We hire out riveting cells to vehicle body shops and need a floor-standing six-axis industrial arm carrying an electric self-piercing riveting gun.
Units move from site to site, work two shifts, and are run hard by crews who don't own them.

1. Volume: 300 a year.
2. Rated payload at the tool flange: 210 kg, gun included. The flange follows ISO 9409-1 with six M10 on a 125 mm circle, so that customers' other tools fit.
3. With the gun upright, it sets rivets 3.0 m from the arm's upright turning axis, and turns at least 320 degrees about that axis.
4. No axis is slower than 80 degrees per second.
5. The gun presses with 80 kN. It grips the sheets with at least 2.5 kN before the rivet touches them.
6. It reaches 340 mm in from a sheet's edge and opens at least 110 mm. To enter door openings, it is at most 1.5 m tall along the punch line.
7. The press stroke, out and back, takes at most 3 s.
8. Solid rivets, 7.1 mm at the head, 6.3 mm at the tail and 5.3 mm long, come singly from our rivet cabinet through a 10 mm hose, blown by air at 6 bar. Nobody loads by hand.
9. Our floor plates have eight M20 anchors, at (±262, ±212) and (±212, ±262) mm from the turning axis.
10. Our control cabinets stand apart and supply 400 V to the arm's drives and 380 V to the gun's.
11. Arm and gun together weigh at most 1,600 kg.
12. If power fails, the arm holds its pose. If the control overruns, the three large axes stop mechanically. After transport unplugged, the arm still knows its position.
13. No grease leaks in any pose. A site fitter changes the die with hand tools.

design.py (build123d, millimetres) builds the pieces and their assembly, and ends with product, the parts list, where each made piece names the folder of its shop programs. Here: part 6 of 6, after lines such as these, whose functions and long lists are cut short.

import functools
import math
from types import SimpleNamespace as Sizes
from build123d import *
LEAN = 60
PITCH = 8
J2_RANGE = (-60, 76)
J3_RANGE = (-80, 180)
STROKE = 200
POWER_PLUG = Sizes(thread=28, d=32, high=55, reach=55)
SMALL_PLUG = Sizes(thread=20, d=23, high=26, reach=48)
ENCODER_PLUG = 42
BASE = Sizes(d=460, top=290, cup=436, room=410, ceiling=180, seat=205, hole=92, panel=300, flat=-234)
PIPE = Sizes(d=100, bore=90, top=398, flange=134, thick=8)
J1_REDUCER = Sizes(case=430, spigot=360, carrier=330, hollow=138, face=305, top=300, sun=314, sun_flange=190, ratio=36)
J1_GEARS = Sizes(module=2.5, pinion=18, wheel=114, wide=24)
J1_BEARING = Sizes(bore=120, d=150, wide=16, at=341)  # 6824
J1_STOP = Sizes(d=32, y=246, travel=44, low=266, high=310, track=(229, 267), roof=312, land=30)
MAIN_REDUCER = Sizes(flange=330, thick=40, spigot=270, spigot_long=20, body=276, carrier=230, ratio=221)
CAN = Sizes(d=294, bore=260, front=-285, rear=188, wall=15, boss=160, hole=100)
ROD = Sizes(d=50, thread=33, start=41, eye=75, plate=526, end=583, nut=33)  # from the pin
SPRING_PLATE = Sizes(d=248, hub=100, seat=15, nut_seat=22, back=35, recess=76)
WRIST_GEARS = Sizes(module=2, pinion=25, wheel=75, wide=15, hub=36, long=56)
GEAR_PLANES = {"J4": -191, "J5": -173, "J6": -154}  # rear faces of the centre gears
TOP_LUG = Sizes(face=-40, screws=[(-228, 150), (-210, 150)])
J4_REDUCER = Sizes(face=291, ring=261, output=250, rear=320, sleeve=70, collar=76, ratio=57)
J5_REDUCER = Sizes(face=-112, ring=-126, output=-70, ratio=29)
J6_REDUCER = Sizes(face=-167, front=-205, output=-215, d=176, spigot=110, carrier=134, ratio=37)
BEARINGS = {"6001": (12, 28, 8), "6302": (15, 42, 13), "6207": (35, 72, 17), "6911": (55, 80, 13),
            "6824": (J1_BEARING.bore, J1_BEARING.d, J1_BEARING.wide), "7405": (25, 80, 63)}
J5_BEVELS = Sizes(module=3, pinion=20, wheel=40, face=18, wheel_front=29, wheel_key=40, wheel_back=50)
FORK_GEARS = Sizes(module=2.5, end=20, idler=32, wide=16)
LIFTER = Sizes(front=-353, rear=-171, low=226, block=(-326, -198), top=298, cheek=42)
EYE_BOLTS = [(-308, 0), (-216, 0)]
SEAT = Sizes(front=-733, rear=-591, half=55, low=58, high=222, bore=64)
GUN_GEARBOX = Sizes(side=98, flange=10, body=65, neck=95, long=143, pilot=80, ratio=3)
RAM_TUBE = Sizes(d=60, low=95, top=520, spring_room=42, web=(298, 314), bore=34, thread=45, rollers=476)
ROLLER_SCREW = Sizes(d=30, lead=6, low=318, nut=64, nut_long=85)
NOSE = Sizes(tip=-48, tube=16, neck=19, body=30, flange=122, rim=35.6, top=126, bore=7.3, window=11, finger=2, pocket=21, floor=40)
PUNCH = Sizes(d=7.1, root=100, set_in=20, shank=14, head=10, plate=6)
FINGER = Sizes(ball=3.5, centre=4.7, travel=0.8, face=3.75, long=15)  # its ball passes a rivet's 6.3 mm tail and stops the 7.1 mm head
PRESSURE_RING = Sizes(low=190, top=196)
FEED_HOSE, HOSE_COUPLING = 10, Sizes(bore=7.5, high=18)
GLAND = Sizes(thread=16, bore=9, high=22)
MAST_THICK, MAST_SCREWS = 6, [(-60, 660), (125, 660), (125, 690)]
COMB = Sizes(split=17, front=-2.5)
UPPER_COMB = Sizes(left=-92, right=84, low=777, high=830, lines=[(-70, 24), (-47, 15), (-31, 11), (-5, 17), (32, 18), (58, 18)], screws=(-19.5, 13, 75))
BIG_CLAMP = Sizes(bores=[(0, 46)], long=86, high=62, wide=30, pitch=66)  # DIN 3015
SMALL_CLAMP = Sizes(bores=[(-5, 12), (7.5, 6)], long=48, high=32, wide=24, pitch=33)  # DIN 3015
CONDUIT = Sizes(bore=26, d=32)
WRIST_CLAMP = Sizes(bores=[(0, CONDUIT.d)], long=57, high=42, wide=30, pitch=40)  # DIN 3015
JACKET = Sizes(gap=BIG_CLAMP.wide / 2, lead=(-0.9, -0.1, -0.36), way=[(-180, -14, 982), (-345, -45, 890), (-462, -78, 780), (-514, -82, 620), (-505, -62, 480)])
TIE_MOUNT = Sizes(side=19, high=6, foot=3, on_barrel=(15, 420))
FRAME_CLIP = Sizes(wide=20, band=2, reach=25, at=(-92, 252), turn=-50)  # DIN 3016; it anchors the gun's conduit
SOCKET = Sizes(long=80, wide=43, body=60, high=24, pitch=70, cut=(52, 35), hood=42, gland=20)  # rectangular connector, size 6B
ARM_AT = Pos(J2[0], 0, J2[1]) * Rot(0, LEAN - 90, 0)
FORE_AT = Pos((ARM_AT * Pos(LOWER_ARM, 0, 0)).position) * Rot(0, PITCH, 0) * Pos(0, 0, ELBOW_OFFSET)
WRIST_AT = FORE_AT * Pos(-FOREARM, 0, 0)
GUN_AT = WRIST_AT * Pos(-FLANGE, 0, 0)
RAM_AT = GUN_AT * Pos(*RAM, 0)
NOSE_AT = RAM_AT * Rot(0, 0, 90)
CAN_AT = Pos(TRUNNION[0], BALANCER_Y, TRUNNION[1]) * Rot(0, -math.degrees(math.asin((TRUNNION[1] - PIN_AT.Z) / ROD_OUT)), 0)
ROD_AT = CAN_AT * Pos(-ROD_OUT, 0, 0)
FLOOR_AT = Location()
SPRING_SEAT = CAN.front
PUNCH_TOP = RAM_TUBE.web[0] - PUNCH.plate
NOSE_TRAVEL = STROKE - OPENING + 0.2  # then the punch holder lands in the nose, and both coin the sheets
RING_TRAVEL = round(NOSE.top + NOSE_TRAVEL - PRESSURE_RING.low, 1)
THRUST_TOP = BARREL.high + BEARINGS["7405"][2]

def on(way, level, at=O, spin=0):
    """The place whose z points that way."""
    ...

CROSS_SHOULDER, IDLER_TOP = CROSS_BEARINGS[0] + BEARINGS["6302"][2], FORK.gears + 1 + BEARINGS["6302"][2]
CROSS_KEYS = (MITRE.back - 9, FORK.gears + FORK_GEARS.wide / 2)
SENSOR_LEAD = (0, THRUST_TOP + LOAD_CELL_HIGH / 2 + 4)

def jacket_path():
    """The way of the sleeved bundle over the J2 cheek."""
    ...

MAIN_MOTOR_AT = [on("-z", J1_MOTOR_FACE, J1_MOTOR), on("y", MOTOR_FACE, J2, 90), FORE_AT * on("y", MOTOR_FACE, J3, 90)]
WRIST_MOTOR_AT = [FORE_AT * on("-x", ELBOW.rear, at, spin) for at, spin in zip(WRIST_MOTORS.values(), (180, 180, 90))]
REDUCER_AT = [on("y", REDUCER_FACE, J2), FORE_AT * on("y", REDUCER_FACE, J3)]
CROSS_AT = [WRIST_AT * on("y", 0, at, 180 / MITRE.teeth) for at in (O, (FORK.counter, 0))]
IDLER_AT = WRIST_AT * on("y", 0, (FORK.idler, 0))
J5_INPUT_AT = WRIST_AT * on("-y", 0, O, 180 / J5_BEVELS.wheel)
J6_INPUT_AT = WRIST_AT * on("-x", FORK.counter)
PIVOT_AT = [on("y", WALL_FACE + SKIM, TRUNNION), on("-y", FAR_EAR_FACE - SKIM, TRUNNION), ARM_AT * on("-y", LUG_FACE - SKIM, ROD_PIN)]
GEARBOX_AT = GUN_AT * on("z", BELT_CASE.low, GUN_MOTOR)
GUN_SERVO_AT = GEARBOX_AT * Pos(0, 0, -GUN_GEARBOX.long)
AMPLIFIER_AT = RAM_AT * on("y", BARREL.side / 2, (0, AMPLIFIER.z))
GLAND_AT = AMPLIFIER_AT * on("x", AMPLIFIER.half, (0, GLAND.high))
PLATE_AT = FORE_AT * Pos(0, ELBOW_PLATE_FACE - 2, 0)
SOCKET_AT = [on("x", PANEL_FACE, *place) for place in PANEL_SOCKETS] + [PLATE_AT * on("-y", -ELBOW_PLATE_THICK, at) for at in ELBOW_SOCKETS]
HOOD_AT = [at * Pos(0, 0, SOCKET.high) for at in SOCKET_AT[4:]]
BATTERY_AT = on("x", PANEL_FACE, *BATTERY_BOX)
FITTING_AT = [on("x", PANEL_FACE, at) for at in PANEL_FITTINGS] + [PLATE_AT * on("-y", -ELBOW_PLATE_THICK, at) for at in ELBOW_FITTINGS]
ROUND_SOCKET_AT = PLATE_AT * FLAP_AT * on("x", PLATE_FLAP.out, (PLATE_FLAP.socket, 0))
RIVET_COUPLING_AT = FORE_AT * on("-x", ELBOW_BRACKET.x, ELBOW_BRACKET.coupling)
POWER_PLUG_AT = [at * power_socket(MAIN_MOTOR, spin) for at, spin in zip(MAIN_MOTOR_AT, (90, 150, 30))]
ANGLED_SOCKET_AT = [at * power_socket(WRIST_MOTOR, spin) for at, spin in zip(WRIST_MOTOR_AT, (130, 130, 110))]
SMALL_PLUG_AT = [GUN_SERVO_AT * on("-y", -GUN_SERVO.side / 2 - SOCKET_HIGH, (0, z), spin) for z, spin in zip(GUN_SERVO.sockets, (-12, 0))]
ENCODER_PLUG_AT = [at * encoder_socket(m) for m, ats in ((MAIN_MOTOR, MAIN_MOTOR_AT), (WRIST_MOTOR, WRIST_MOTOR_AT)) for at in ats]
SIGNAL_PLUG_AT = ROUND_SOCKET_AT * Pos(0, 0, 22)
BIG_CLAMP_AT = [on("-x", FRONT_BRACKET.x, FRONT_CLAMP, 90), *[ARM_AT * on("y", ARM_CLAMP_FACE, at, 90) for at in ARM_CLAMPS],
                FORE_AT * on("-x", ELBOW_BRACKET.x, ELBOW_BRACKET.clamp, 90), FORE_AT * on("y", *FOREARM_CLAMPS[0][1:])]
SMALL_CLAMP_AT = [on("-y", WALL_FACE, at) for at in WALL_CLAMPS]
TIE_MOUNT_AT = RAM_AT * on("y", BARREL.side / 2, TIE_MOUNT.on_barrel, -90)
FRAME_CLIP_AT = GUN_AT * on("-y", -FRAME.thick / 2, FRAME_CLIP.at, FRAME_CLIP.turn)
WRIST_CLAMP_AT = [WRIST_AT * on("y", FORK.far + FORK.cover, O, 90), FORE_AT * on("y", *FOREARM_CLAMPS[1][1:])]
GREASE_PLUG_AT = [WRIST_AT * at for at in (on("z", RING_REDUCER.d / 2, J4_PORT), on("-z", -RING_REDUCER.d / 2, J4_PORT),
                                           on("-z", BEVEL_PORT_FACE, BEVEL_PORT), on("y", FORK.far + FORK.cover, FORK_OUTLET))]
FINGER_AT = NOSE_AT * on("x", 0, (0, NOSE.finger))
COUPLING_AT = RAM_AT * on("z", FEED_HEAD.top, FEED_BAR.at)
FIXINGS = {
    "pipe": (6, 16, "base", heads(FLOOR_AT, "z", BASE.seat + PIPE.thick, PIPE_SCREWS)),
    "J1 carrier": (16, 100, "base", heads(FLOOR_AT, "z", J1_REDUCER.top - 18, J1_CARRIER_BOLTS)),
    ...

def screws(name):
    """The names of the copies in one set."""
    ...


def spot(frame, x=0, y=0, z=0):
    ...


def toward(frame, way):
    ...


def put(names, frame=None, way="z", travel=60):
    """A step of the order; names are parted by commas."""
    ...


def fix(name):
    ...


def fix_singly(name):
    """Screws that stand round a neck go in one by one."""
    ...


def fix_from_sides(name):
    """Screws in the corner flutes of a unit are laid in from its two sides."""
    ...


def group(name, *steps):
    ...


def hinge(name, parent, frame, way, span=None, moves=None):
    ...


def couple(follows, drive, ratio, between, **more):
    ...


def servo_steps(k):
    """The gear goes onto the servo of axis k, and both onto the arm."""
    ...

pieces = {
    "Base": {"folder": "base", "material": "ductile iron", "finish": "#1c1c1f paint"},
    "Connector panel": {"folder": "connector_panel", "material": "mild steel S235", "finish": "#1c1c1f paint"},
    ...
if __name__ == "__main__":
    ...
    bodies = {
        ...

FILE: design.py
        "nose": ["Nose-1", "Rivet feeder-1", "Feed track-1", "Feeder latch-1", "Rivet finger-1"],
        "finger": ["Finger ball-1"],
    }
    for name, (_, _, body, _) in FIXINGS.items():
        bodies[body] += screws(name)

    pressed = {
        "J1 centre gear-1": "Bearing 6824 inner-1",
        "Turret-1": "Lip seal-1, Stop pin-1",
        "Stop pin-1": "Stop buffer-1",
        "Balancer can-1": "Trunnion bush-1, Trunnion bush-2",
        "Rod eye-1": "Eye bush-1",
        "J4 shaft-1": "Bearing 6911 inner-1, Large needle bearing-1, J4 centre gear-1",
        "J5 shaft-1": "Bearing 6207 inner-1, Small needle bearing-1, Small needle bearing-2, Small needle bearing-3, J5 centre gear-1, Bevel pinion-1",
        "J6 shaft-1": "Bearing 6001 inner-1, J6 centre gear-1, Mitre gear-1",
        "Cross shaft-1": "Bearing 6302 inner-1, Bearing 6001 inner-2, Mitre gear-2, Fork gear-1",
        "Cross shaft-2": "Bearing 6302 inner-2, Bearing 6001 inner-3, Mitre gear-3, Fork gear-2",
        "Wrist body-1": "Pivot sleeve-1",
        "J4 reducer carrier-1": "Flange dowel-2",
        "Wrist fork-1": "Fork needle bearing-1, Idler stud-1, Cover dowel-1, Cover dowel-2",
        "Idler gear-1": "Bearing 6302 outer-3",
        "J5 reducer input-1": "Bevel wheel-1",
        "J6 reducer input-1": "Mitre gear-4",
        "J6 reducer carrier-1": "Sealing cap-1",
        "Tool flange-1": "Flange dowel-1",
        "Gun bracket-1": "Bracket dowel-1, Bracket dowel-2",
        "C frame-1": "Seat dowel-1, Seat dowel-2",
        "Actuator seat-1": "Ram bush-1, Ram bush-2",
        "Punch holder-1": "Punch-1, Punch collar-1",
    }
    joins = [[piece, host, "press"] for host, names in pressed.items() for piece in names.split(", ")]
    joins += [["Hood-1", "Panel socket-3", "clamp"], ["Hood-2", "Panel socket-4", "clamp"],  # by their locking levers
              ["Feed bar-1", "Feed head-1", "glue"],  # with retaining compound, which seals it too
              ["Dog screw-1", "Ram tube-1", "glue"],  # set clear of the keyway's floor, with thread locker
              ["Rivet finger-1", "Feed track-1", "glue"]]  # set to a rivet, with thread locker

    elbow_pose = PITCH - LEAN
    joints = [
        hinge("J1", "base", on("z", J1_REDUCER.top), "z", [-180, 180], "turret"),
        hinge("J2", "turret", REDUCER_AT[0], "-z", [a + LEAN for a in J2_RANGE], "lower arm"),
        hinge("J3", "lower arm", REDUCER_AT[1], "z", [a - elbow_pose for a in J3_RANGE], "elbow"),
        hinge("J4", "elbow", WRIST_AT * Pos(J4_REDUCER.face, 0, 0), "-x", [-360, 360], "wrist"),
        hinge("J5", "wrist", WRIST_AT, "y", [-125, 125], "fork"),  # the bare arm's range; the controller keeps the gun off the forearm near its ends
        hinge("J6", "fork", WRIST_AT * Pos(J6_REDUCER.front, 0, 0), "-x", [-360, 360], "gun"),
        {"name": "ram", "type": "slide", "on": "gun", "moves": "ram", "at": spot(RAM_AT, z=SEAT.high), "axis": toward(RAM_AT, "-z"), "range": [0, STROKE]},
        {"name": "nose", "type": "slide", "on": "ram", "moves": "nose", "at": spot(RAM_AT, z=RAM_TUBE.low), "axis": toward(RAM_AT, "z"), "range": [0, NOSE_TRAVEL]},
        {"name": "ring", "type": "slide", "on": "ram", "moves": "ring", "at": spot(RAM_AT, z=PRESSURE_RING.low + 3), "axis": toward(RAM_AT, "z"), "range": [0, RING_TRAVEL]},
        {"name": "finger", "type": "slide", "on": "nose", "moves": "finger", "at": spot(FINGER_AT, z=FINGER.centre), "axis": toward(FINGER_AT, "z"), "range": [0, FINGER.travel]},
        {"name": "slug", "type": "slide", "on": "base", "moves": "slug", "at": [0, J1_STOP.y, BASE.top - 10], "axis": [1, 0, 0], "range": [-J1_STOP.travel, J1_STOP.travel]},
        hinge("can", "turret", CAN_AT, "y"),
        {"name": "rod", "type": "slide", "on": "can", "moves": "rod", "at": spot(CAN_AT, CAN.front), "axis": toward(CAN_AT, "-x")},
        hinge("J1 gear", "turret", on("z", J1_BEARING.at), "z"),
        *[hinge(f"J{k + 1} rotor", "turret" if k < 2 else "elbow", at, "z") for k, at in enumerate(MAIN_MOTOR_AT + WRIST_MOTOR_AT)],
        *[hinge(f"{name} shaft", "elbow", FORE_AT * Pos(x, 0, 0), "-x") for name, x in GEAR_PLANES.items()],
        hinge("J5 input", "wrist", WRIST_AT * Pos(0, J5_REDUCER.output, 0), "y"),
        hinge("cross shaft", "wrist", CROSS_AT[0] * Pos(0, 0, CROSS_SHOULDER), "z"),
        hinge("idler", "fork", IDLER_AT * Pos(0, 0, CROSS_KEYS[1]), "z"),
        hinge("countershaft", "fork", CROSS_AT[1] * Pos(0, 0, CROSS_SHOULDER), "z"),
        hinge("J6 input", "fork", WRIST_AT * Pos(J6_REDUCER.face, 0, 0), "-x"),
        hinge("screw", "gun", RAM_AT * Pos(0, 0, THRUST_TOP), "z"),
        hinge("gearbox output", "gun", GEARBOX_AT, "z"),
        hinge("gun rotor", "gun", GUN_SERVO_AT, "z"),
    ]
    first_stage = -WRIST_GEARS.wheel / WRIST_GEARS.pinion
    # The wrist is differential: the J5 shaft turns with J4 too, and the J6 shaft with J4 and J5. Each couple gives only its own axis' share
    couples = [
        couple("J1 gear", "J1", -J1_REDUCER.ratio, "J1 reducer sun-1, J1 reducer carrier-1", unit=True),
        couple("J1 rotor", "J1 gear", J1_GEARS.wheel / J1_GEARS.pinion, "J1 pinion-1, J1 centre gear-1"),
        couple("J2 rotor", "J2", -MAIN_REDUCER.ratio, "Main reducer input-1, Main reducer carrier-1", unit=True),
        couple("J3 rotor", "J3", -MAIN_REDUCER.ratio, "Main reducer input-2, Main reducer carrier-2", unit=True),
        couple("J4 shaft", "J4", J4_REDUCER.ratio, "J4 reducer input-1, J4 reducer carrier-1", unit=True),
        couple("J4 rotor", "J4 shaft", first_stage, "End pinion-1, J4 centre gear-1"),
        couple("J5 input", "J5", -J5_REDUCER.ratio, "J5 reducer input-1, J5 reducer case-1", unit=True),
        couple("J5 shaft", "J5 input", -J5_BEVELS.wheel / J5_BEVELS.pinion, "Bevel pinion-1, Bevel wheel-1"),
        couple("J5 rotor", "J5 shaft", first_stage, "Middle pinion-1, J5 centre gear-1"),
        couple("J6 input", "J6", J6_REDUCER.ratio, "J6 reducer input-1, J6 reducer carrier-1", unit=True),
        couple("countershaft", "J6 input", -1, "Mitre gear-3, Mitre gear-4"),
        couple("idler", "countershaft", -FORK_GEARS.end / FORK_GEARS.idler, "Idler gear-1, Fork gear-2"),
        couple("cross shaft", "idler", -FORK_GEARS.idler / FORK_GEARS.end, "Fork gear-1, Idler gear-1"),
        couple("J6 shaft", "cross shaft", 1, "Mitre gear-1, Mitre gear-2"),
        couple("J6 rotor", "J6 shaft", first_stage, "End pinion-2, J6 centre gear-1"),
        couple("screw", "ram", 360 / ROLLER_SCREW.lead, "Roller screw-1, Roller nut-1", unit=True),
        {"follows": "gearbox output", "drive": "screw", "between": ["Pulley-2", "Pulley-1"], "belt": "Belt-1"},
        couple("gun rotor", "gearbox output", GUN_GEARBOX.ratio, "Gearbox input-1, Gearbox output-1", unit=True),
    ]
    # Ratings: the lesser of the reducer's and of motor torque x ratio x 0.75
    drives = [
        {"joint": "J1", "by": ["Main motor stator-1", "Main motor rotor-1"], "rated": 3100, "peak": 7800, "speed": 95, "brake": True},
        {"joint": "J2", "by": ["Main motor stator-2", "Main motor rotor-2"], "rated": 4900, "peak": 12250, "speed": 90, "brake": True},
        {"joint": "J3", "by": ["Main motor stator-3", "Main motor rotor-3"], "rated": 4900, "peak": 12250, "speed": 95, "brake": True},
        {"joint": "J4", "by": ["Wrist motor stator-1", "Wrist motor rotor-1"], "rated": 1530, "peak": 4000, "speed": 120, "brake": True},
        {"joint": "J5", "by": ["Wrist motor stator-2", "Wrist motor rotor-2"], "rated": 1560, "peak": 4000, "speed": 120, "brake": True, "with": "J4"},
        {"joint": "J6", "by": ["Wrist motor stator-3", "Wrist motor rotor-3"], "rated": 800, "peak": 2000, "speed": 190, "brake": True, "with": "J5"},  # and with J4
        {"joint": "ram", "by": ["Gun stator-1", "Gun rotor-1"], "rated": 42000, "peak": 80000, "speed": 200},  # 16 N m x 3 on a 6 mm lead, at 0.84
    ]

    order = [
        put("Base-1"), put("Zero plate-1", FLOOR_AT, "-y"), fix("zero plate"), put("Earth washer-1", FLOOR_AT), fix("earth"),
        put("Sealing ring-9", FLOOR_AT, "y"), fix("drain plug"), put("Stop slug-1", FLOOR_AT),
        group("pipe", put("Cable pipe-1"), put("Hub O-ring-1", FLOOR_AT, "-z")), put("@pipe", FLOOR_AT, "z", 100), fix("pipe"),
        group("J1 reducer", put("J1 reducer case-1, J1 reducer carrier-1, J1 reducer sun-1"), put("J1 carrier O-ring-1", FLOOR_AT, "-z"), put("J1 case O-ring-1", FLOOR_AT)),
        put("@J1 reducer", FLOOR_AT, "z", 210), fix("J1 carrier"),
        put("J1 centre gear-1", FLOOR_AT, "z", 100), fix("centre gear"), put("Bearing 6824 inner-1, Bearing 6824 outer-1", FLOOR_AT, "z", 80),
        group("turret", put("Turret-1"), put("Lip seal-1", FLOOR_AT, "-z", 100)), put("@turret", FLOOR_AT, "z", 130), fix("J1 case"),
        put("Sealing ring-1, Sealing ring-2, Sealing ring-3, Sealing ring-4", FLOOR_AT, "-y"), fix("turret plugs"),
        put("Stop block-1, Stop block-2", FLOOR_AT, "-y"), fix("stop blocks"), put("Stop dog-1", FLOOR_AT, "x"), fix("stop dog"),
        put("Cable mast-1", FLOOR_AT, "z", 200), fix("mast"), put("Upper comb-1, Lower comb-1", FLOOR_AT, "-y"),
        put("Upper comb cap-1, Lower comb cap-1", FLOOR_AT, "-y"), fix("combs"),
        put("Small clamp-1, Small clamp-2", FLOOR_AT, "-y"), fix("small clamp 1"), fix("small clamp 2"),
        put("Front bracket-1", FLOOR_AT, "y"), fix("front bracket"), put("Stop pin-1", FLOOR_AT, "y"), put("Stop buffer-1", FLOOR_AT, "y"),
        *[group(f"J{k + 1} reducer", put(f"Main reducer case-{k}, Main reducer carrier-{k}"), put(f"Main case O-ring-{k}", FLOOR_AT, "-y")) for k in (1, 2)],
        put("@J2 reducer", FLOOR_AT, "y", 80), fix("J2 case"), put("Lower arm-1", FLOOR_AT, "y"), fix("J2 carrier"),
        group("rod", put("Rod eye-1"), put("Eye bush-1", CAN_AT, "y"), put("Balancer rod-1", CAN_AT, "x")),
        # The pack is drawn together in a press, and a jack screw through the can's rear hole brings the eye to its pin
        group("spring pack", put("End plate-1"), put("Guide bush-1", CAN_AT, "-x", 110), fix("guide bush"), put("@rod", CAN_AT, "-x", 350),
              put("Outer spring-1, Middle spring-1, Inner spring-1", CAN_AT, "x", 320), put("Spring plate-1", CAN_AT, "x", 80), put("Rod nut-1", CAN_AT, "x")),
        group("balancer", put("Balancer can-1"), put("Trunnion bush-1", CAN_AT, "-y"), put("Trunnion bush-2", CAN_AT, "y"),
              put("@spring pack", CAN_AT, "-x", 320), fix("end plate"), put("Can cover-1", CAN_AT, "x"), fix("can cover")),
        put("@balancer", CAN_AT, "x", 700),
        *[step for k, pin in enumerate(("Trunnion pin-1", "Trunnion pin-2", "Rod pin-1"))
          for step in (put(pin, PIVOT_AT[k], "-z", 130), fix(f"pivot {k + 1}"), put(f"Grease nipple-{k + 1}", PIVOT_AT[k], "-z"))],
        group("elbow", put("Elbow housing-1"), put("@J3 reducer", FORE_AT, "y", 150), fix("J3 case"),
              put("Sealing ring-5, Sealing ring-6, Sealing ring-7, Sealing ring-8", FORE_AT, "-y"), fix("elbow plugs")),
        put("@elbow", FORE_AT, "-y"), fix("J3 carrier"), put("Hub cover-1, Hub cover-2", ARM_AT, "y"), fix("hub covers"),
        *servo_steps(1), *servo_steps(2), *servo_steps(3),
        group("outer shaft", put("J4 shaft-1"), put("Large needle bearing-1", FORE_AT, "x"), put("Bearing 6911 inner-1, Bearing 6911 outer-1", FORE_AT, "x"),
              put("Long key-1, Long key-2", FORE_AT, "y")),
        group("middle shaft", put("J5 shaft-1"), put("Small needle bearing-1", FORE_AT, "x"), put("Small needle bearing-3", FORE_AT, "-x", 80), put("Small needle bearing-2", FORE_AT, "-x"),
              put("Bearing 6207 inner-1, Bearing 6207 outer-1", FORE_AT, "-x", 120), put("Large shim-1", FORE_AT, "-x"), put("Long key-3", FORE_AT, "y"),
              put("Bevel pinion-1", FORE_AT, "-x"), put("Bearing sleeve-1", FORE_AT, "x", 820)),
        group("inner shaft", put("J6 shaft-1"), put("Shaft key-2", FORE_AT, "y"), put("Mitre gear-1", FORE_AT, "-x"),
              put("Wide shim-1", FORE_AT, "x", 960), put("Thrust bearing-2", FORE_AT, "x", 960)),
        group("J4 reducer", put("J4 reducer case-1, J4 reducer carrier-1, J4 reducer input-1"), put("Ring case O-ring-1", FORE_AT, "x"), put("Hub O-ring-2, Flange dowel-2", FORE_AT, "-x")),
        group("forearm", put("Forearm-1"), put("@outer shaft", FORE_AT, "x", 620),
              put("Keeper washer-1, Keeper washer-2, Keeper washer-3", FORE_AT, "x"), put("Button screw-1, Button screw-2, Button screw-3", FORE_AT, "x"), put("J4 centre gear-1", FORE_AT, "x"),
              put("@J4 reducer", FORE_AT, "-x"), fix("J4 case"),
              put("@middle shaft", FORE_AT, "-x", 720), put("Tube key-1", FORE_AT, "y", 80), put("J5 centre gear-1", FORE_AT, "x"),
              put("@inner shaft", FORE_AT, "-x", 950), put("Thrust bearing-1", FORE_AT, "x"), put("Shaft key-1", FORE_AT, "y", 80), put("J6 centre gear-1", FORE_AT, "x"),
              put("Bearing 6001 inner-1, Bearing 6001 outer-1", FORE_AT, "x")),
        put("Forearm O-ring-1", FORE_AT, "-x"), put("@forearm", FORE_AT, "-x", 120), *fix_singly("forearm"), *servo_steps(4), *servo_steps(5), *servo_steps(6),
        *[group(name, put(f"Cross shaft-{k + 1}"), put(f"Bearing 6302 inner-{k + 1}, Bearing 6302 outer-{k + 1}", FORE_AT, "-y"), put(f"Small shim-{k + 1}", FORE_AT, "-y"),
                put(keys, CROSS_AT[k], "x")) for k, (name, keys) in enumerate((("cross shaft", "Shaft key-3"), ("countershaft", "Shaft key-5, Shaft key-6")))],
        group("idler", put("Idler gear-1"), put("Bearing 6302 inner-3, Bearing 6302 outer-3", FORE_AT, "-y")),
        group("fork", put("Wrist fork-1"), put("Fork needle bearing-1", FORE_AT, "y"), put("Idler stud-1, Cover dowel-1, Cover dowel-2", FORE_AT, "y"),
              put("@countershaft", FORE_AT, "y", 100), put("Counter sleeve-1", FORE_AT, "y", 80),
              put("Keeper washer-4, Keeper washer-5", FORE_AT, "y"), put("Button screw-4, Button screw-5", FORE_AT, "y"), put("Fork gear-2", FORE_AT, "y"),
              {"put": ["Mitre gear-3"], "path": [[0, -22, 0], [90 * v for v in toward(FORE_AT, "-x")]]}, put("@idler", FORE_AT, "y"), fix("fork ports")),
        group("wrist", put("Wrist body-1"), put("@fork", FORE_AT, "-x", 220), put("Pivot sleeve-1", FORE_AT, "y"), put("@cross shaft", FORE_AT, "-y", 240),
              put("Keeper washer-6, Keeper washer-7", FORE_AT, "-y", 160), put("Button screw-6, Button screw-7", FORE_AT, "-y", 170), put("Mitre gear-2", FORE_AT, "-y", 160),
              {"put": ["Shaft key-4"], "path": [[8 * v for v in toward(CROSS_AT[0], "x")], [0, 40, 0]]}, put("Fork gear-1", FORE_AT, "y"),
              *[put(f"Bearing 6001 inner-{k}, Bearing 6001 outer-{k}", FORE_AT, "y") for k in (2, 3)], put("Idler spacer-1", FORE_AT, "y"),
              put("Fork cover-1", FORE_AT, "y"), fix("fork cover")),
        put("@wrist", FORE_AT, "-x", 260), *fix_singly("J4 carrier"), *[put(f"Grease plug-{k + 1}", at, "z", 40) for k, at in enumerate(GREASE_PLUG_AT)],
        # Under the press, each reducer stands on the anvil by its input shaft, so that its bearings take none of the force
        group("J5 reducer", put("J5 reducer case-1, J5 reducer carrier-1, J5 reducer input-1"), put("Large shim-2", FORE_AT, "y"),
              put("Tube key-2", J5_INPUT_AT, "x"), put("Bevel wheel-1", FORE_AT, "y"),
              put("Ring case O-ring-2, J5 carrier O-ring-1", FORE_AT, "y", 100), put("Wrist cover O-ring-1", FORE_AT, "-y")),
        put("@J5 reducer", FORE_AT, "-y", 110), fix("J5 carrier"), fix("J5 case"), put("Wrist cover-1", FORE_AT, "-y"), fix("wrist cover"), fix("wrist plug"),
        group("J6 reducer", put("J6 reducer case-1, J6 reducer carrier-1, J6 reducer input-1"), put("Small shim-3", FORE_AT, "x"),
              {"put": ["Shaft key-7"], "path": [[8 * v for v in toward(J6_INPUT_AT, "x")], [60 * v for v in toward(FORE_AT, "x")]]},
              put("Mitre gear-4", FORE_AT, "x"), put("Sealing cap-1", FORE_AT, "-x"), put("J6 case O-ring-1", FORE_AT, "x")),
        put("@J6 reducer", FORE_AT, "-x"), fix("J6 case"), put("Tool flange-1", FORE_AT, "-x"), fix("tool flange"),
        put("Flange dowel-1", FORE_AT, "-x"), put("Gun bracket-1", FORE_AT, "-x"), fix("gun bracket"),
        group("punch", put("Punch holder-1"), put("Punch-1", RAM_AT, "-z"), put("Punch collar-1", RAM_AT)),
        group("ram", put("Ram tube-1"), put("Pressure plate-1", RAM_AT, "-z", 210), put("@punch", RAM_AT, "-z", 210), put("Heavy spring-1", RAM_AT, "-z", 270),
              put("Pressure ring-1", RAM_AT, "-z", 180), put("Ring sleeve-1, Light spring-1", RAM_AT, "-z", 180), put("Nose-1", RAM_AT, "-z", 120),
              put("Nose cap-1", RAM_AT, "-z", 180), put("Dog screw-1", RAM_AT, "y"), put("Guide roller-1", RAM_AT, "y"), put("Guide roller-2", RAM_AT, "-y"),
              put("Roller nut-1, Roller screw-1", RAM_AT, "z", 230), put("Bearing 7405 inner-1, Bearing 7405 outer-1", RAM_AT, "z", 180), put("Lock nut-1", RAM_AT, "z", 120)),
        group("feed bar", put("Feed head-1"), put("Feed bar-1", RAM_AT, "-z")),
        *[group(f"pulley {k}", put(f"Pulley-{k}"), put(f"Pulley screw-{k}", RAM_AT, "x", 30)) for k in (1, 2)],
        group("amplifier box", put("Amplifier box-1"), put("Grommet-1", AMPLIFIER_AT, "-z")),
        group("actuator", put("Actuator seat-1"), put("Ram bush-1", RAM_AT, "-z", 80), put("Ram bush-2", RAM_AT, "z", 80), put("Tie stud-1, Tie stud-2, Tie stud-3, Tie stud-4", RAM_AT),
              put("Foot block-1", RAM_AT, "z", 540), put("Barrel-1", RAM_AT, "z", 500), put("@ram", RAM_AT, "z", 820),
              put("Force sensor-1", RAM_AT, "z", 120), put("Head block-1", RAM_AT, "z", 180),  # the sensor's lead is threaded through the block first
              put("Belt case-1", RAM_AT, "z", 80), put("Tie washer-1, Tie washer-2, Tie washer-3, Tie washer-4", RAM_AT), put("Tie nut-1, Tie nut-2, Tie nut-3, Tie nut-4", RAM_AT),
              # The gearbox is slid toward the ram while belt and pulley go on; its screws are tightened once the jack screw has tensioned the belt
              {"put": ["Gearbox case-1", "Gearbox adapter-1", "Gearbox output-1", "Gearbox input-1"], "path": [[80 * v for v in toward(RAM_AT, "-z")], [0, -200, 0]]},
              put("Nut plate-1", RAM_AT), *fix_from_sides("gearbox"),
              {"put": ["Pulley key-1", "Pulley key-2"], "path": [[8 * v for v in toward(RAM_AT, "x")], [60 * v for v in toward(RAM_AT, "z")]]},
              # Each pulley goes on with its set screw started, and is turned until a hex key reaches that in the gap between the two
              put("@pulley 1", RAM_AT), put("Belt-1", RAM_AT), put("@pulley 2", RAM_AT), fix("jack"), put("Belt lid-1", RAM_AT), fix("belt lid"),
              {"put": ["Gun stator-1", "Gun rotor-1"], "path": [[50 * v for v in toward(RAM_AT, "-z")], [0, -200, 0]]}, *fix_from_sides("gun servo"),
              put("Feed foot-1", RAM_AT, "-z", 120), fix("feed foot"), {"put": ["@feed bar"], "path": [[50 * v for v in toward(RAM_AT, "z")], [0, -60, 0]]},
              fix("feed head"), put("Hose coupling-1", RAM_AT),
              put("Rivet feeder-1", RAM_AT, "-z", 110), put("Feed track-1", RAM_AT, "-z", 70), fix("feeder"), put("Rivet finger-1, Finger ball-1", NOSE_AT, "x"),
              put("Feeder latch-1", NOSE_AT, "y"), fix("latch"),
              put("@amplifier box", AMPLIFIER_AT), fix("amplifier box"), put("Spacer-1, Spacer-2, Spacer-3, Spacer-4", AMPLIFIER_AT),
              put("Amplifier board-1", AMPLIFIER_AT), fix("board"), put("Gland-1", GLAND_AT)),
        group("gun", put("C frame-1"), put("Seat dowel-1, Seat dowel-2", GUN_AT, "-x"), put("Seat plate-1", GUN_AT, "-x"), fix("seat plate"),
              put("Die-1", GUN_AT), put("Die holder-1", GUN_AT, "z", 110), fix("die holder"), put("Set screw-1", GUN_AT, "y"),
              put("@actuator", GUN_AT, "-x", 130), fix("seat"), put("Lifting bracket-1", GUN_AT), fix("lifter"), put("Eye bolt-1, Eye bolt-2", GUN_AT),
              put("Gauge cover-1", GUN_AT, "-y"), fix("gauge cover")),
        put("@gun", GUN_AT, "-x", 80), put("Bracket dowel-1, Bracket dowel-2", GUN_AT, "y"), fix("frame"),
        put("Post-1, Post-2, Post-3, Post-4, Post-5", FLOOR_AT, "-y"), put("Side plate-1", FLOOR_AT, "-y"), fix("side plate"),
        put("Elbow bracket-1", FORE_AT, "y"), fix("elbow bracket"), put("Rivet coupling-1", RIVET_COUPLING_AT), put("Panel nut-6", RIVET_COUPLING_AT, "-z"),
        put("Top bracket-1", FORE_AT, "z"), fix("top bracket"),
        put("Forearm guard-1", FORE_AT, "-y", 160), fix("guard z"), fix("guard -z"),
        *[step for k, at in enumerate(BIG_CLAMP_AT) for step in (put(f"Big clamp-{k + 1}", at), fix(f"big clamp {k + 1}"))],
        *[step for k, at in enumerate(WRIST_CLAMP_AT) for step in (put(f"Wrist clamp-{k + 1}", at), fix(f"wrist clamp {k + 1}"))],
        put("Tie mount-1", TIE_MOUNT_AT), put("Button screw-8", TIE_MOUNT_AT), put("Frame clip-1", FRAME_CLIP_AT), fix("frame clip"),
        *[put(f"Power plug-{k + 1}", at, "z", 16) for k, at in enumerate(POWER_PLUG_AT)], *[put(f"Small plug-{k + 1}", at, "z", 16) for k, at in enumerate(SMALL_PLUG_AT)],
        *[put(f"Wrist plug-{k + 1}", at, "x", 16) for k, at in enumerate(ANGLED_SOCKET_AT)],
        *[put(f"Encoder plug-{k + 1}", at, "z", 32) for k, at in enumerate(ENCODER_PLUG_AT)],
        group("elbow plate", put("Elbow plate-1"), put("Panel socket-3, Panel socket-4, Hose fitting-3, Hose fitting-4", PLATE_AT, "-y"), fix("elbow sockets"),
              put("Panel nut-3, Panel nut-4", PLATE_AT, "y"), put("Round socket-1", ROUND_SOCKET_AT), put("Panel nut-5", ROUND_SOCKET_AT, "-z", 30)),
        put("@elbow plate", PLATE_AT, "-y", 100), fix("elbow plate"), put("Hood-1, Hood-2", PLATE_AT, "-y"), put("Signal plug-1", SIGNAL_PLUG_AT),
        group("panel", put("Connector panel-1"), put("Long socket-1, Long socket-2, Panel socket-1, Panel socket-2, Battery box-1, Hose fitting-1, Hose fitting-2", FLOOR_AT, "x"),
              fix("panel sockets"), put("Panel nut-1, Panel nut-2", FLOOR_AT, "-x")),
        put("@panel", FLOOR_AT, "x"), fix("panel"), put("Amplifier lid-1", AMPLIFIER_AT), fix("amplifier lid"),
    ]

    # The controllers of arm and gun stand in cabinets of their own; their cables end at the base.
    # Breakers are in the cabinets, and each drive trips on its motor's winding temperature, which comes with the encoder's data.
    #   Motors J1 to J3: 400 V three-phase from the servo amplifier, 16 A each (40 A peak), 4 mm2, socket "power"
    #   Motors J4 to J6: likewise, 8 A each (20 A peak), 1.5 mm2, socket "power"
    #   Brakes: 90 V DC, 0.5 A each from the amplifier's brake outputs, two cores of each motor cable; the stop circuit cuts amplifier and brakes
    #   Encoders: 5 V, 0.3 A each and a serial pair to the axis card, socket "encoders"; the battery box keeps their count at 6 V
    #   Gun motor: 380 V three-phase from the gun's drive, 11 A (22 A peak), 2.5 mm2, socket "gun power"
    #   Gun encoder (5 V, 0.3 A) and force amplifier (24 V, 0.03 A, 0 to 3.6 V to an analogue input): socket "gun signals"
    # The insert of socket "power" is modular, with 40 A contacts for the 4 mm2 cores and a three-screw PE bar.
    # All earth cores end on their connector's PE terminal, which bonds its housing. The motor cables are rated for 360 degrees of twist a metre each way.
    def plug(on, drawn, by, frame, way, **more):
        return {"on": on, "drawn": drawn, "by": by, "at": spot(frame), "out": toward(frame, way), "fitted_in_place": True, **more}

    def insert(on, drawn, k, pins, amps):
        return plug(on, drawn, f"heavy-duty {pins}", SOCKET_AT[k] * Pos(0, 0, -8), "-z", amps=amps, keyed="coding pins")

    def tail(on, by, frame, depth):
        return {"on": on, "by": by, "at": spot(frame, z=-depth), "out": toward(frame, "-z")}

    def hold(frame, at, along, **by):
        return {**by, "at": spot(frame, *at), "along": [round(v, 5) for v in (frame * Pos(Vector(along).normalized())).position - frame.position]}

    def led(frame, *points):
        return [spot(frame, *p) for p in points]

    def cable(kind, d, start, end, cores, first=1, earth="PE"):
        return {"kind": kind, "d": d, "from": start, "to": end,
                "cores": [[net, earth if net == "PE" else str(first + k), "PE" if net == "PE" and end == "power outlet" else str(k + 1), colour, amps] for k, (net, colour, amps) in enumerate(cores)]}

    def motor_cores(axis, amps, brake=True):
        return [(f"{axis}_U", "brown", amps), (f"{axis}_V", "black", amps), (f"{axis}_W", "grey", amps), ("PE", "green-yellow", 0),
                *[(f"{axis}_BRAKE_{pole}", f"{colour} 0.5 mm2", 0.5) for pole, colour in (("P", "red"), ("N", "blue")) if brake]]

    def encoder_cores(axis, battery=True):
        return [(f"{axis}_5V", "red 0.5 mm2", 0.3), (f"{axis}_0V", "black 0.5 mm2", 0.3), (f"{axis}_DATA_P", "green", 0.02), (f"{axis}_DATA_N", "yellow", 0.02),
                *[(f"BATTERY_{pole}", colour, 0.01) for pole, colour in (("P", "white"), ("N", "brown")) if battery]]

    force_cores = [("+24V", "brown", 0.03), ("GND", "blue", 0.03), ("FORCE", "white", 0.01), ("GND", "black", 0.01)]
    bridge_cores = [("+9V", "blue"), ("SIG_P", "white"), ("SIG_N", "red"), ("GND", "black")]
    ENCODER_CABLE = "4x0.25 + 2x0.5 screened twisted-pair robot cable"
    GUN_CABLES = [("4x2.5 screened robot cable", 11, motor_cores("GUN", 11, brake=False)), ("2x0.25 + 2x0.5 screened twisted-pair robot cable", 7.5, encoder_cores("GUN", battery=False)),
                  ("grey 4x0.22 screened robot cable", GLAND.bore, force_cores)]
    UP, REARWARD, jacket = (0, 0, 1), (1, 0, 0), jacket_path()
    servos = [(f"J{k + 1}", "Main" if k < 3 else "Wrist", k % 3 + 1) for k in range(6)]
    motor_plugs = [at * Pos(p.reach, 0, p.high) for p, places in ((POWER_PLUG, POWER_PLUG_AT), (SMALL_PLUG, ANGLED_SOCKET_AT + SMALL_PLUG_AT)) for at in places]
    # The six lines in the comb: their place in the cable pipe, and their free lengths below and above the comb
    lines = {"power": ((-29, -4), 1040, 262), "encoders": ((-12, -28), 1080, 280), "gun power": ((-24, 26), 1030, 298),
             "gun signals": ((-3, 8), 920, 322), "red": ((2, 32), 1030, 395), "green": ((27, 18), 1020, 445)}

    def riser(end, place):
        """From the base's panel up through the cable pipe."""
        y = arm_ends[end]["at"][1]
        return [[215, y, 105], [120 + place[0], 0.55 * y + 0.45 * place[1], 75 + place[0]], [25 + place[0], place[1], 110], [*place, BASE.ceiling], [*place, PIPE.top]]

    arm_ends = {
        "power": insert("Connector panel-1", "Long socket-1", 0, 40, 40),
        "encoders": insert("Connector panel-1", "Long socket-2", 1, 72, 10),
        "gun power": insert("Connector panel-1", "Panel socket-1", 2, 6, 16),
        "gun signals": insert("Connector panel-1", "Panel socket-2", 3, 24, 10),
        "battery": {**tail("Battery box-1", "lead", BATTERY_AT, 8), "pitch": 1.5},
        **{name: tail(f"Hose fitting-{k + 1}", "fitting", FITTING_AT[k], 26) for k, name in enumerate(("red", "green", "red outlet", "green outlet"))},
        "power outlet": insert("Elbow plate-1", "Panel socket-3", 4, 6, 16),
        "encoder outlet": insert("Elbow plate-1", "Panel socket-4", 5, 24, 10),
        "force outlet": plug("Elbow plate-1", "Round socket-1", "M12 8", ROUND_SOCKET_AT * Pos(0, 0, -26), "-z"),
        **{f"{axis} motor": plug(f"{size} motor stator-{n}", f"{'Power' if size == 'Main' else 'Wrist'} plug-{n}", "M23 6", at, "x", keyed="labels and lengths")
           for (axis, size, n), at in zip(servos, motor_plugs)},
        **{f"{axis} encoder": plug(f"{size} motor cap-{n}", f"Encoder plug-{axis[1]}", "M12 8", at * Pos(0, 0, ENCODER_PLUG), "z", keyed="labels and lengths")
           for (axis, size, n), at in zip(servos, ENCODER_PLUG_AT)},
    }
    arm_holds = {
        **{f"comb {name}": hold(FLOOR_AT, (x, COMB.split, (UPPER_COMB.low + UPPER_COMB.high) / 2), UP, by="Upper comb-1") for name, (x, _) in zip(lines, UPPER_COMB.lines)},
        **{f"{axis} {name} clamp": hold(SMALL_CLAMP_AT[k], (x, 0, SMALL_CLAMP.high / 2), (0, 1, 0), by=f"Small clamp-{k + 1}")
           for k, axis in enumerate(("J2", "J1")) for name, (x, _) in zip(("motor", "encoder"), SMALL_CLAMP.bores)},
        **{f"clamp {k + 1}": hold(at, (0, 0, BIG_CLAMP.high / 2), (0, 1, 0), by=f"Big clamp-{k + 1}") for k, at in enumerate(BIG_CLAMP_AT)},
        "sleeve": hold(FLOOR_AT, jacket @ 0 - (jacket % 0) * JACKET.gap, jacket % 0),
        "elbow": hold(FORE_AT, (-258, 124, -125), (0.5, -0.3, -0.8)),
        "J3": hold(FORE_AT, (-108, -110, -325), (0.1, -0.85, -0.5)),
        "wrist": hold(FORE_AT, (-118, -150, -150), (0.4, -0.7, 0.6)),
        "J6": hold(FORE_AT, (-110, 112, -122), (0.75, -0.1, 0.65)),
    }
    arm_runs = [
        ["battery", 140, [250, -100, 115], "encoders"],
        *[{"via": [name, rise, *riser(name, place), [x, COMB.split, 680], f"comb {name}", arch, [x - 12, 14, 915 + 0.3 * x], [0.4 * x - 85, 3, 1004 + 0.5 * x], "sleeve"],
           **({"cover": "sleeve"} if name in ("power", "encoders", "gun signals") else {})} for (name, (place, rise, arch)), (x, _) in zip(lines.items(), UPPER_COMB.lines)],
        ["power", 780, *riser("power", (32, -8)), "J1 motor clamp",
         630, [115, 25, 690], [185, -15, 630], [155, -45, 480], [145, -105, 440], [157, -160, 495], "J1 motor"],
        ["encoders", 800, *riser("encoders", (28, -26)), "J1 encoder clamp",
         720, [120, 28, 665], [165, -8, 615], [142, -58, 490], [148, -110, 460], [172, -165, 510], [200, -180, 610], [170, -168, 672], "J1 encoder"],
        ["power", 765, *riser("power", (15, -12)), "J2 motor clamp",
         650, [-35, 12, 675], [-85, -55, 660], [-120, -68, 560], [-98, -85, 470], [-125, -150, 450], [-190, -182, 480], "J2 motor"],
        ["encoders", 780, *riser("encoders", (10, -32)), "J2 encoder clamp",
         690, [-15, 5, 660], [-70, -58, 645], [-108, -72, 560], [-98, -95, 485], [-130, -162, 462], [-215, -215, 492], [-295, -285, 505], "J2 encoder"],
        {"via": ["sleeve", round(jacket.length + 2 * JACKET.gap), *[list(jacket @ (k / 12)) for k in range(1, 12)], "clamp 1"], "cover": "grey sleeve"},
        {"via": ["clamp 1", 1000, [-433, 300, 414], [-420, 430, 500], [-330, 440, 670], [-170, 390, 815], "clamp 2", 271, "clamp 3",
                 1000, *led(ARM_AT, (850, 400, 58), (1000, 510, 90)), *led(FORE_AT, (-130, 630, -110), (-230, 590, 25), (-268, 445, 72)), "clamp 4",
                 280, *led(FORE_AT, (-310, 180, 80)), "clamp 5", 142, "elbow"], "cover": "grey sleeve"},
        ["elbow", 320, *led(FORE_AT, (-235, 50, -195), (-208, -50, -195)), "power outlet"],
        ["elbow", 340, *led(FORE_AT, (-240, 60, -215), (-208, -50, -248)), "encoder outlet"],
        ["elbow", 360, *led(FORE_AT, (-225, 50, -210), (-180, -40, -225), (-175, -100, -255)), "force outlet"],
        ["elbow", 360, *led(FORE_AT, (-225, 60, -235), (-185, -25, -265), (-145, -80, -276)), "red outlet"],
        ["elbow", 395, *led(FORE_AT, (-245, 70, -250), (-200, -20, -285), (-148, -70, -305)), "green outlet"],
        {"via": ["elbow", 380, *led(FORE_AT, (-215, 45, -215), (-170, -28, -235), (-118, -60, -270)), "J3"], "cover": "sleeve"},
        ["J3", 155, *led(FORE_AT, (-95, -175, -372)), "J3 motor"],
        ["J3", 285, *led(FORE_AT, (-85, -200, -370), (-35, -280, -385)), "J3 encoder"],
        {"via": ["elbow", 360, *led(FORE_AT, (-215, 45, -195), (-175, -35, -195), (-140, -105, -175)), "wrist"], "cover": "sleeve"},
        ["wrist", 110, "J5 motor"],
        ["wrist", 240, *led(FORE_AT, (-108, -180, -80), (-98, -172, -10)), "J4 motor"],
        ["wrist", 360, *led(FORE_AT, (-85, -200, -80), (-40, -215, 20), (20, -205, 75)), "J4 encoder"],
        ["wrist", 265, *led(FORE_AT, (-70, -220, -100), (10, -225, -62)), "J5 encoder"],
        {"via": ["elbow", 200, *led(FORE_AT, (-215, 112, -175), (-155, 112, -160)), "J6"], "cover": "sleeve"},
        ["J6", 115, "J6 motor"],
        ["J6", 210, *led(FORE_AT, (-50, 102, -78), (20, 95, -62)), "J6 encoder"],
    ]
    arm_cables = [
        *[{"kind": f"{colour} rubber hose", "d": 18, "from": colour, "to": f"{colour} outlet"} for colour in ("red", "green")],
        *[cable(*(("4x4 + 2x0.5 torsion robot cable", 12) if size == "Main" else ("4x1.5 + 2x0.5 torsion robot cable", 9)), "power", f"{axis} motor", motor_cores(axis, 16 if size == "Main" else 8), 6 * k + 1, f"PE{k % 3 + 1}")
          for k, (axis, size, _) in enumerate(servos)],
        *[cable(ENCODER_CABLE, 6, "encoders", f"{axis} encoder", encoder_cores(axis), 6 * k + 1) for k, (axis, _, _) in enumerate(servos)],
        *[cable(kind, d, start, end, cores, first) for (kind, d, cores), (start, end, first)
          in zip(GUN_CABLES, (("gun power", "power outlet", 1), ("gun signals", "encoder outlet", 1), ("gun signals", "force outlet", 5)))],
    ]

    hood_tops = [at * Pos(0, 0, SOCKET.hood + SOCKET.gland) for at in HOOD_AT]
    gun_ends = {
        "power": plug("Panel socket-3", "Hood-1", "heavy-duty 6", hood_tops[0], "z", amps=16, keyed="coding pins"),
        "encoder": plug("Panel socket-4", "Hood-2", "heavy-duty 24", hood_tops[1], "z", amps=10, keyed="coding pins"),
        "force": plug("Round socket-1", "Signal plug-1", "M12 8", SIGNAL_PLUG_AT * Pos(0, 0, ENCODER_PLUG), "z"),
        "motor": plug("Gun stator-1", "Small plug-1", "M23 6", motor_plugs[6], "x"),
        "motor encoder": plug("Gun stator-1", "Small plug-2", "M23 12", motor_plugs[7], "x"),
        "rivets in": {"on": "Rivet coupling-1", "by": "fitting", "at": spot(RIVET_COUPLING_AT, z=8), "out": toward(RIVET_COUPLING_AT, "z")},
        "rivets out": {"on": "Hose coupling-1", "by": "fitting", "at": spot(COUPLING_AT, z=4), "out": toward(COUPLING_AT, "z")},
        "jacket": {"on": "Gland-1", "by": "strip", "at": spot(GLAND_AT, z=-14), "along": toward(GLAND_AT, "-z")},
        "amplifier": {"board": "Amplifier board-1", "ref": "J1", "fitted_in_place": True},
    }
    gun_holds = {
        "bracket": hold(FORE_AT, (-360, TOP_LUG.face - MAST_THICK / 2, 145), (0, 0.95, 0.3), tie="Top bracket-1"),
        **{f"eye {k + 1}": hold(GUN_AT, (x + side * 18, -6.5 - CONDUIT.d / 2, LIFTER.top + 24), REARWARD, tie=f"Eye bolt-{k + 1}") for k, ((x, _), side) in enumerate(zip(EYE_BOLTS, (1, -1)))},
        "fork": hold(GUN_AT, (-385, -30, 300), (-0.95, -0.3, 0)),
        **{name: hold(WRIST_CLAMP_AT[k], (0, 0, WRIST_CLAMP.high / 2), (0, 1, 0), by=f"Wrist clamp-{k + 1}") for k, name in enumerate(("wrist", "forearm"))},
        "frame": hold(FRAME_CLIP_AT, (0, -FRAME_CLIP.reach, CONDUIT.d / 2 + FRAME_CLIP.band), REARWARD, by="Frame clip-1"),
        "barrel": hold(TIE_MOUNT_AT, (0, 0, TIE_MOUNT.high + GLAND.bore / 2), REARWARD, tie="Tie mount-1"),
        "gland": hold(GLAND_AT, (0, 0, 8), UP, by="Gland-1"),
    }
    gun_runs = [
        ["power", 680, *led(FORE_AT, (-228, -305, -205), (-320, -305, -205), (-418, -230, -90), (-415, -160, 20), (-368, -110, 95)), "bracket"],
        ["encoder", 590, *led(FORE_AT, (-228, -290, -243), (-305, -275, -185), (-362, -195, -70), (-362, -120, 55)), "bracket"],
        ["force", 640, *led(FORE_AT, (-335, -113, -375), (-395, -113, -290), (-378, -112, -100), (-378, -102, 60)), "bracket"],
        {"via": ["bracket", 365, *led(FORE_AT, (-368, 60, 145), (-392, 115, 85), (-440, 115, 18)), "forearm"], "cover": "sleeve"},
        ["rivets in", 330, *led(FORE_AT, (-350, 228, 5), (-430, 130, -3)), "forearm"],
        {"via": ["forearm", 1420, *led(WRIST_AT, (490, 155, 45), (450, 330, 240), (310, 450, 360), (165, 340, 250), (120, 190, 60)), "wrist",
                 1295, *led(WRIST_AT, (-100, 220, 10), (-90, 420, 90), (-150, 480, 190), (-160, 230, 170), (-150, 20, 115)),
                 *led(GUN_AT, (20, -50, 125), (-60, -46, 180)), "frame", 164, "eye 2", 56, "eye 1", 100, "fork"], "cover": f"conduit {CONDUIT.bore}"},
        ["fork", 605, *led(GUN_AT, (-470, 30, 310), (-550, 85, 345), (-610, 70, 420), (-619, 0, 480), (-628, -60, 455)), "rivets out"],
        ["fork", 168, "motor"],
        ["fork", 148, "motor encoder"],
        ["fork", 405, *led(GUN_AT, (-470, 20, 295), (-570, 72, 300), (-655, 62, 340)), "barrel", 355, *led(GUN_AT, (-620, 68, 560), (-560, 74, 640)), "gland", 22, "jacket", 55, "amplifier"],
    ]
    harnesses = [
        {"name": "Arm", "after": "@panel", "ends": arm_ends, "holds": arm_holds, "runs": arm_runs, "cables": arm_cables,
         "wires": [[net, f"battery.{2 * k + n}", f"encoders.{6 * k + 4 + n}", f"AWG26 {colour}", 0.01]  # a pair for each axis
                   for k in range(len(servos)) for n, net, colour in ((1, "BATTERY_P", "red"), (2, "BATTERY_N", "black"))]},
        {"name": "Gun", "after": "@panel", "ends": gun_ends, "holds": gun_holds, "runs": gun_runs,
         "cables": [cable(kind, d, start, end, cores) for (kind, d, cores), (start, end) in zip(GUN_CABLES, (("power", "motor"), ("encoder", "motor encoder"), ("force", "jacket")))] +
                   [{"kind": "black PU hose", "d": FEED_HOSE, "from": "rivets in", "to": "rivets out"}],
         "wires": [[net, f"jacket.{k + 1}", f"amplifier.{k + 1}", f"AWG24 {colour}", amps] for k, (net, colour, amps) in enumerate(force_cores)]},
        {"name": "Force sensor", "after": "Gland-1",
         "ends": {"sensor": {**tail("Force sensor-1", "lead", RAM_AT * on("-y", BEARINGS["7405"][1] / 2, SENSOR_LEAD), 0), "pitch": 1}, "amplifier": {"board": "Amplifier board-1", "ref": "J2", "fitted_in_place": True}},
         "runs": [["sensor", 120, *led(AMPLIFIER_AT, (0, -23, 15), (10, -20, 27), (24, -4, 28), (14, 16, 28), (-2, 10, 30)), "amplifier"]],
         "wires": [[net, f"sensor.{k + 1}", f"amplifier.{k + 1}", f"AWG28 {colour} PTFE", 0.01] for k, (net, colour) in enumerate(bridge_cores)]},
    ]

    product = {
        "name": "Six-axis industrial arm with a self-piercing riveting gun",
        "yearly": 300,
        "pieces": pieces,
        "bodies": bodies,
        "joins": joins,
        "joints": joints,
        "couples": couples,
        "drives": drives,
        "loops": [{"between": ["rod", "lower arm"], "at": spot(ROD_AT), "axis": [0, 1, 0]}],
        "followers": [{"joint": "nose", "between": ["Nose-1", "Die-1"], "toward": -1}, {"joint": "finger", "between": ["Finger ball-1", "Punch-1"], "toward": -1},
                      {"joint": "ring", "between": ["Pressure ring-1", "Nose-1"], "toward": -1}, {"joint": "slug", "between": ["Stop slug-1", "Turret-1"], "pushed": True}],
        "stops": [{"joint": "nose", "at": 0, "between": ["Nose-1", "Nose cap-1"]}, {"joint": "nose", "at": NOSE_TRAVEL, "between": ["Nose-1", "Punch holder-1"]},
                  {"joint": "ring", "at": 0, "between": ["Pressure ring-1", "Ring sleeve-1"]},
                  *[{"joint": "finger", "at": at, "between": ["Finger ball-1", "Rivet finger-1"]} for at in (0, FINGER.travel)],
                  *[{"joint": "slug", "at": at, "between": ["Stop slug-1", "Base-1"]} for at in (-J1_STOP.travel, J1_STOP.travel)]],
        "springs": [*[{"copy": copy, "from": ["can", spot(CAN_AT, SPRING_SEAT)], "to": ["rod", spot(ROD_AT, ROD.plate + SPRING_PLATE.seat)]} for copy in ("Outer spring-1", "Middle spring-1", "Inner spring-1")],
                    {"copy": "Light spring-1", "from": ["nose", spot(RAM_AT, z=NOSE.floor)], "to": ["ring", spot(RAM_AT, z=PRESSURE_RING.low)]},
                    {"copy": "Heavy spring-1", "from": ["ring", spot(RAM_AT, z=PRESSURE_RING.top)], "to": ["ram", spot(RAM_AT, z=PUNCH_TOP - PUNCH.head)]}],
        "tools": [{"on": "Tool flange-1", "at": spot(GUN_AT), "payload_kg": 210}],  # the arm's rating; the gun as drawn is 180 kg of it, and doesn't come on top
        "harnesses": harnesses,
        "order": order,
        "show": [{"move": {"J1": 35, "J2": 70, "J3": 55, "J5": 7}, "seconds": 1.5}, {"move": {"ram": STROKE}, "seconds": 1}, {"move": {"ram": 0}, "seconds": 1},
                 {"move": {"J1": -20, "J2": 55, "J3": 60, "J4": 60, "J5": -35, "J6": -100}, "seconds": 1.3}, {"move": {"ram": STROKE}, "seconds": 1},
                 {"move": {"ram": 0}, "seconds": 1}, {"move": {"J1": 0, "J2": 0, "J3": 0, "J4": 0, "J5": 0, "J6": 0}, "seconds": 1.3}],
        "stands": False,
        "mounted": ["Base-1"],
        "spec": {"grams": 1240000 + 180000,
                 "mates": [["Tool flange-1", "PCD 125"]], "loads": [{"joint": "ram", "newtons": 80000}],
                 "flows": [{"of": "air", "bar": 6, "in": spot(COUPLING_AT, z=HOSE_COUPLING.high - 2), "out": spot(RAM_AT, z=NOSE.tip + 2), "bore": 5.3}]},
    }
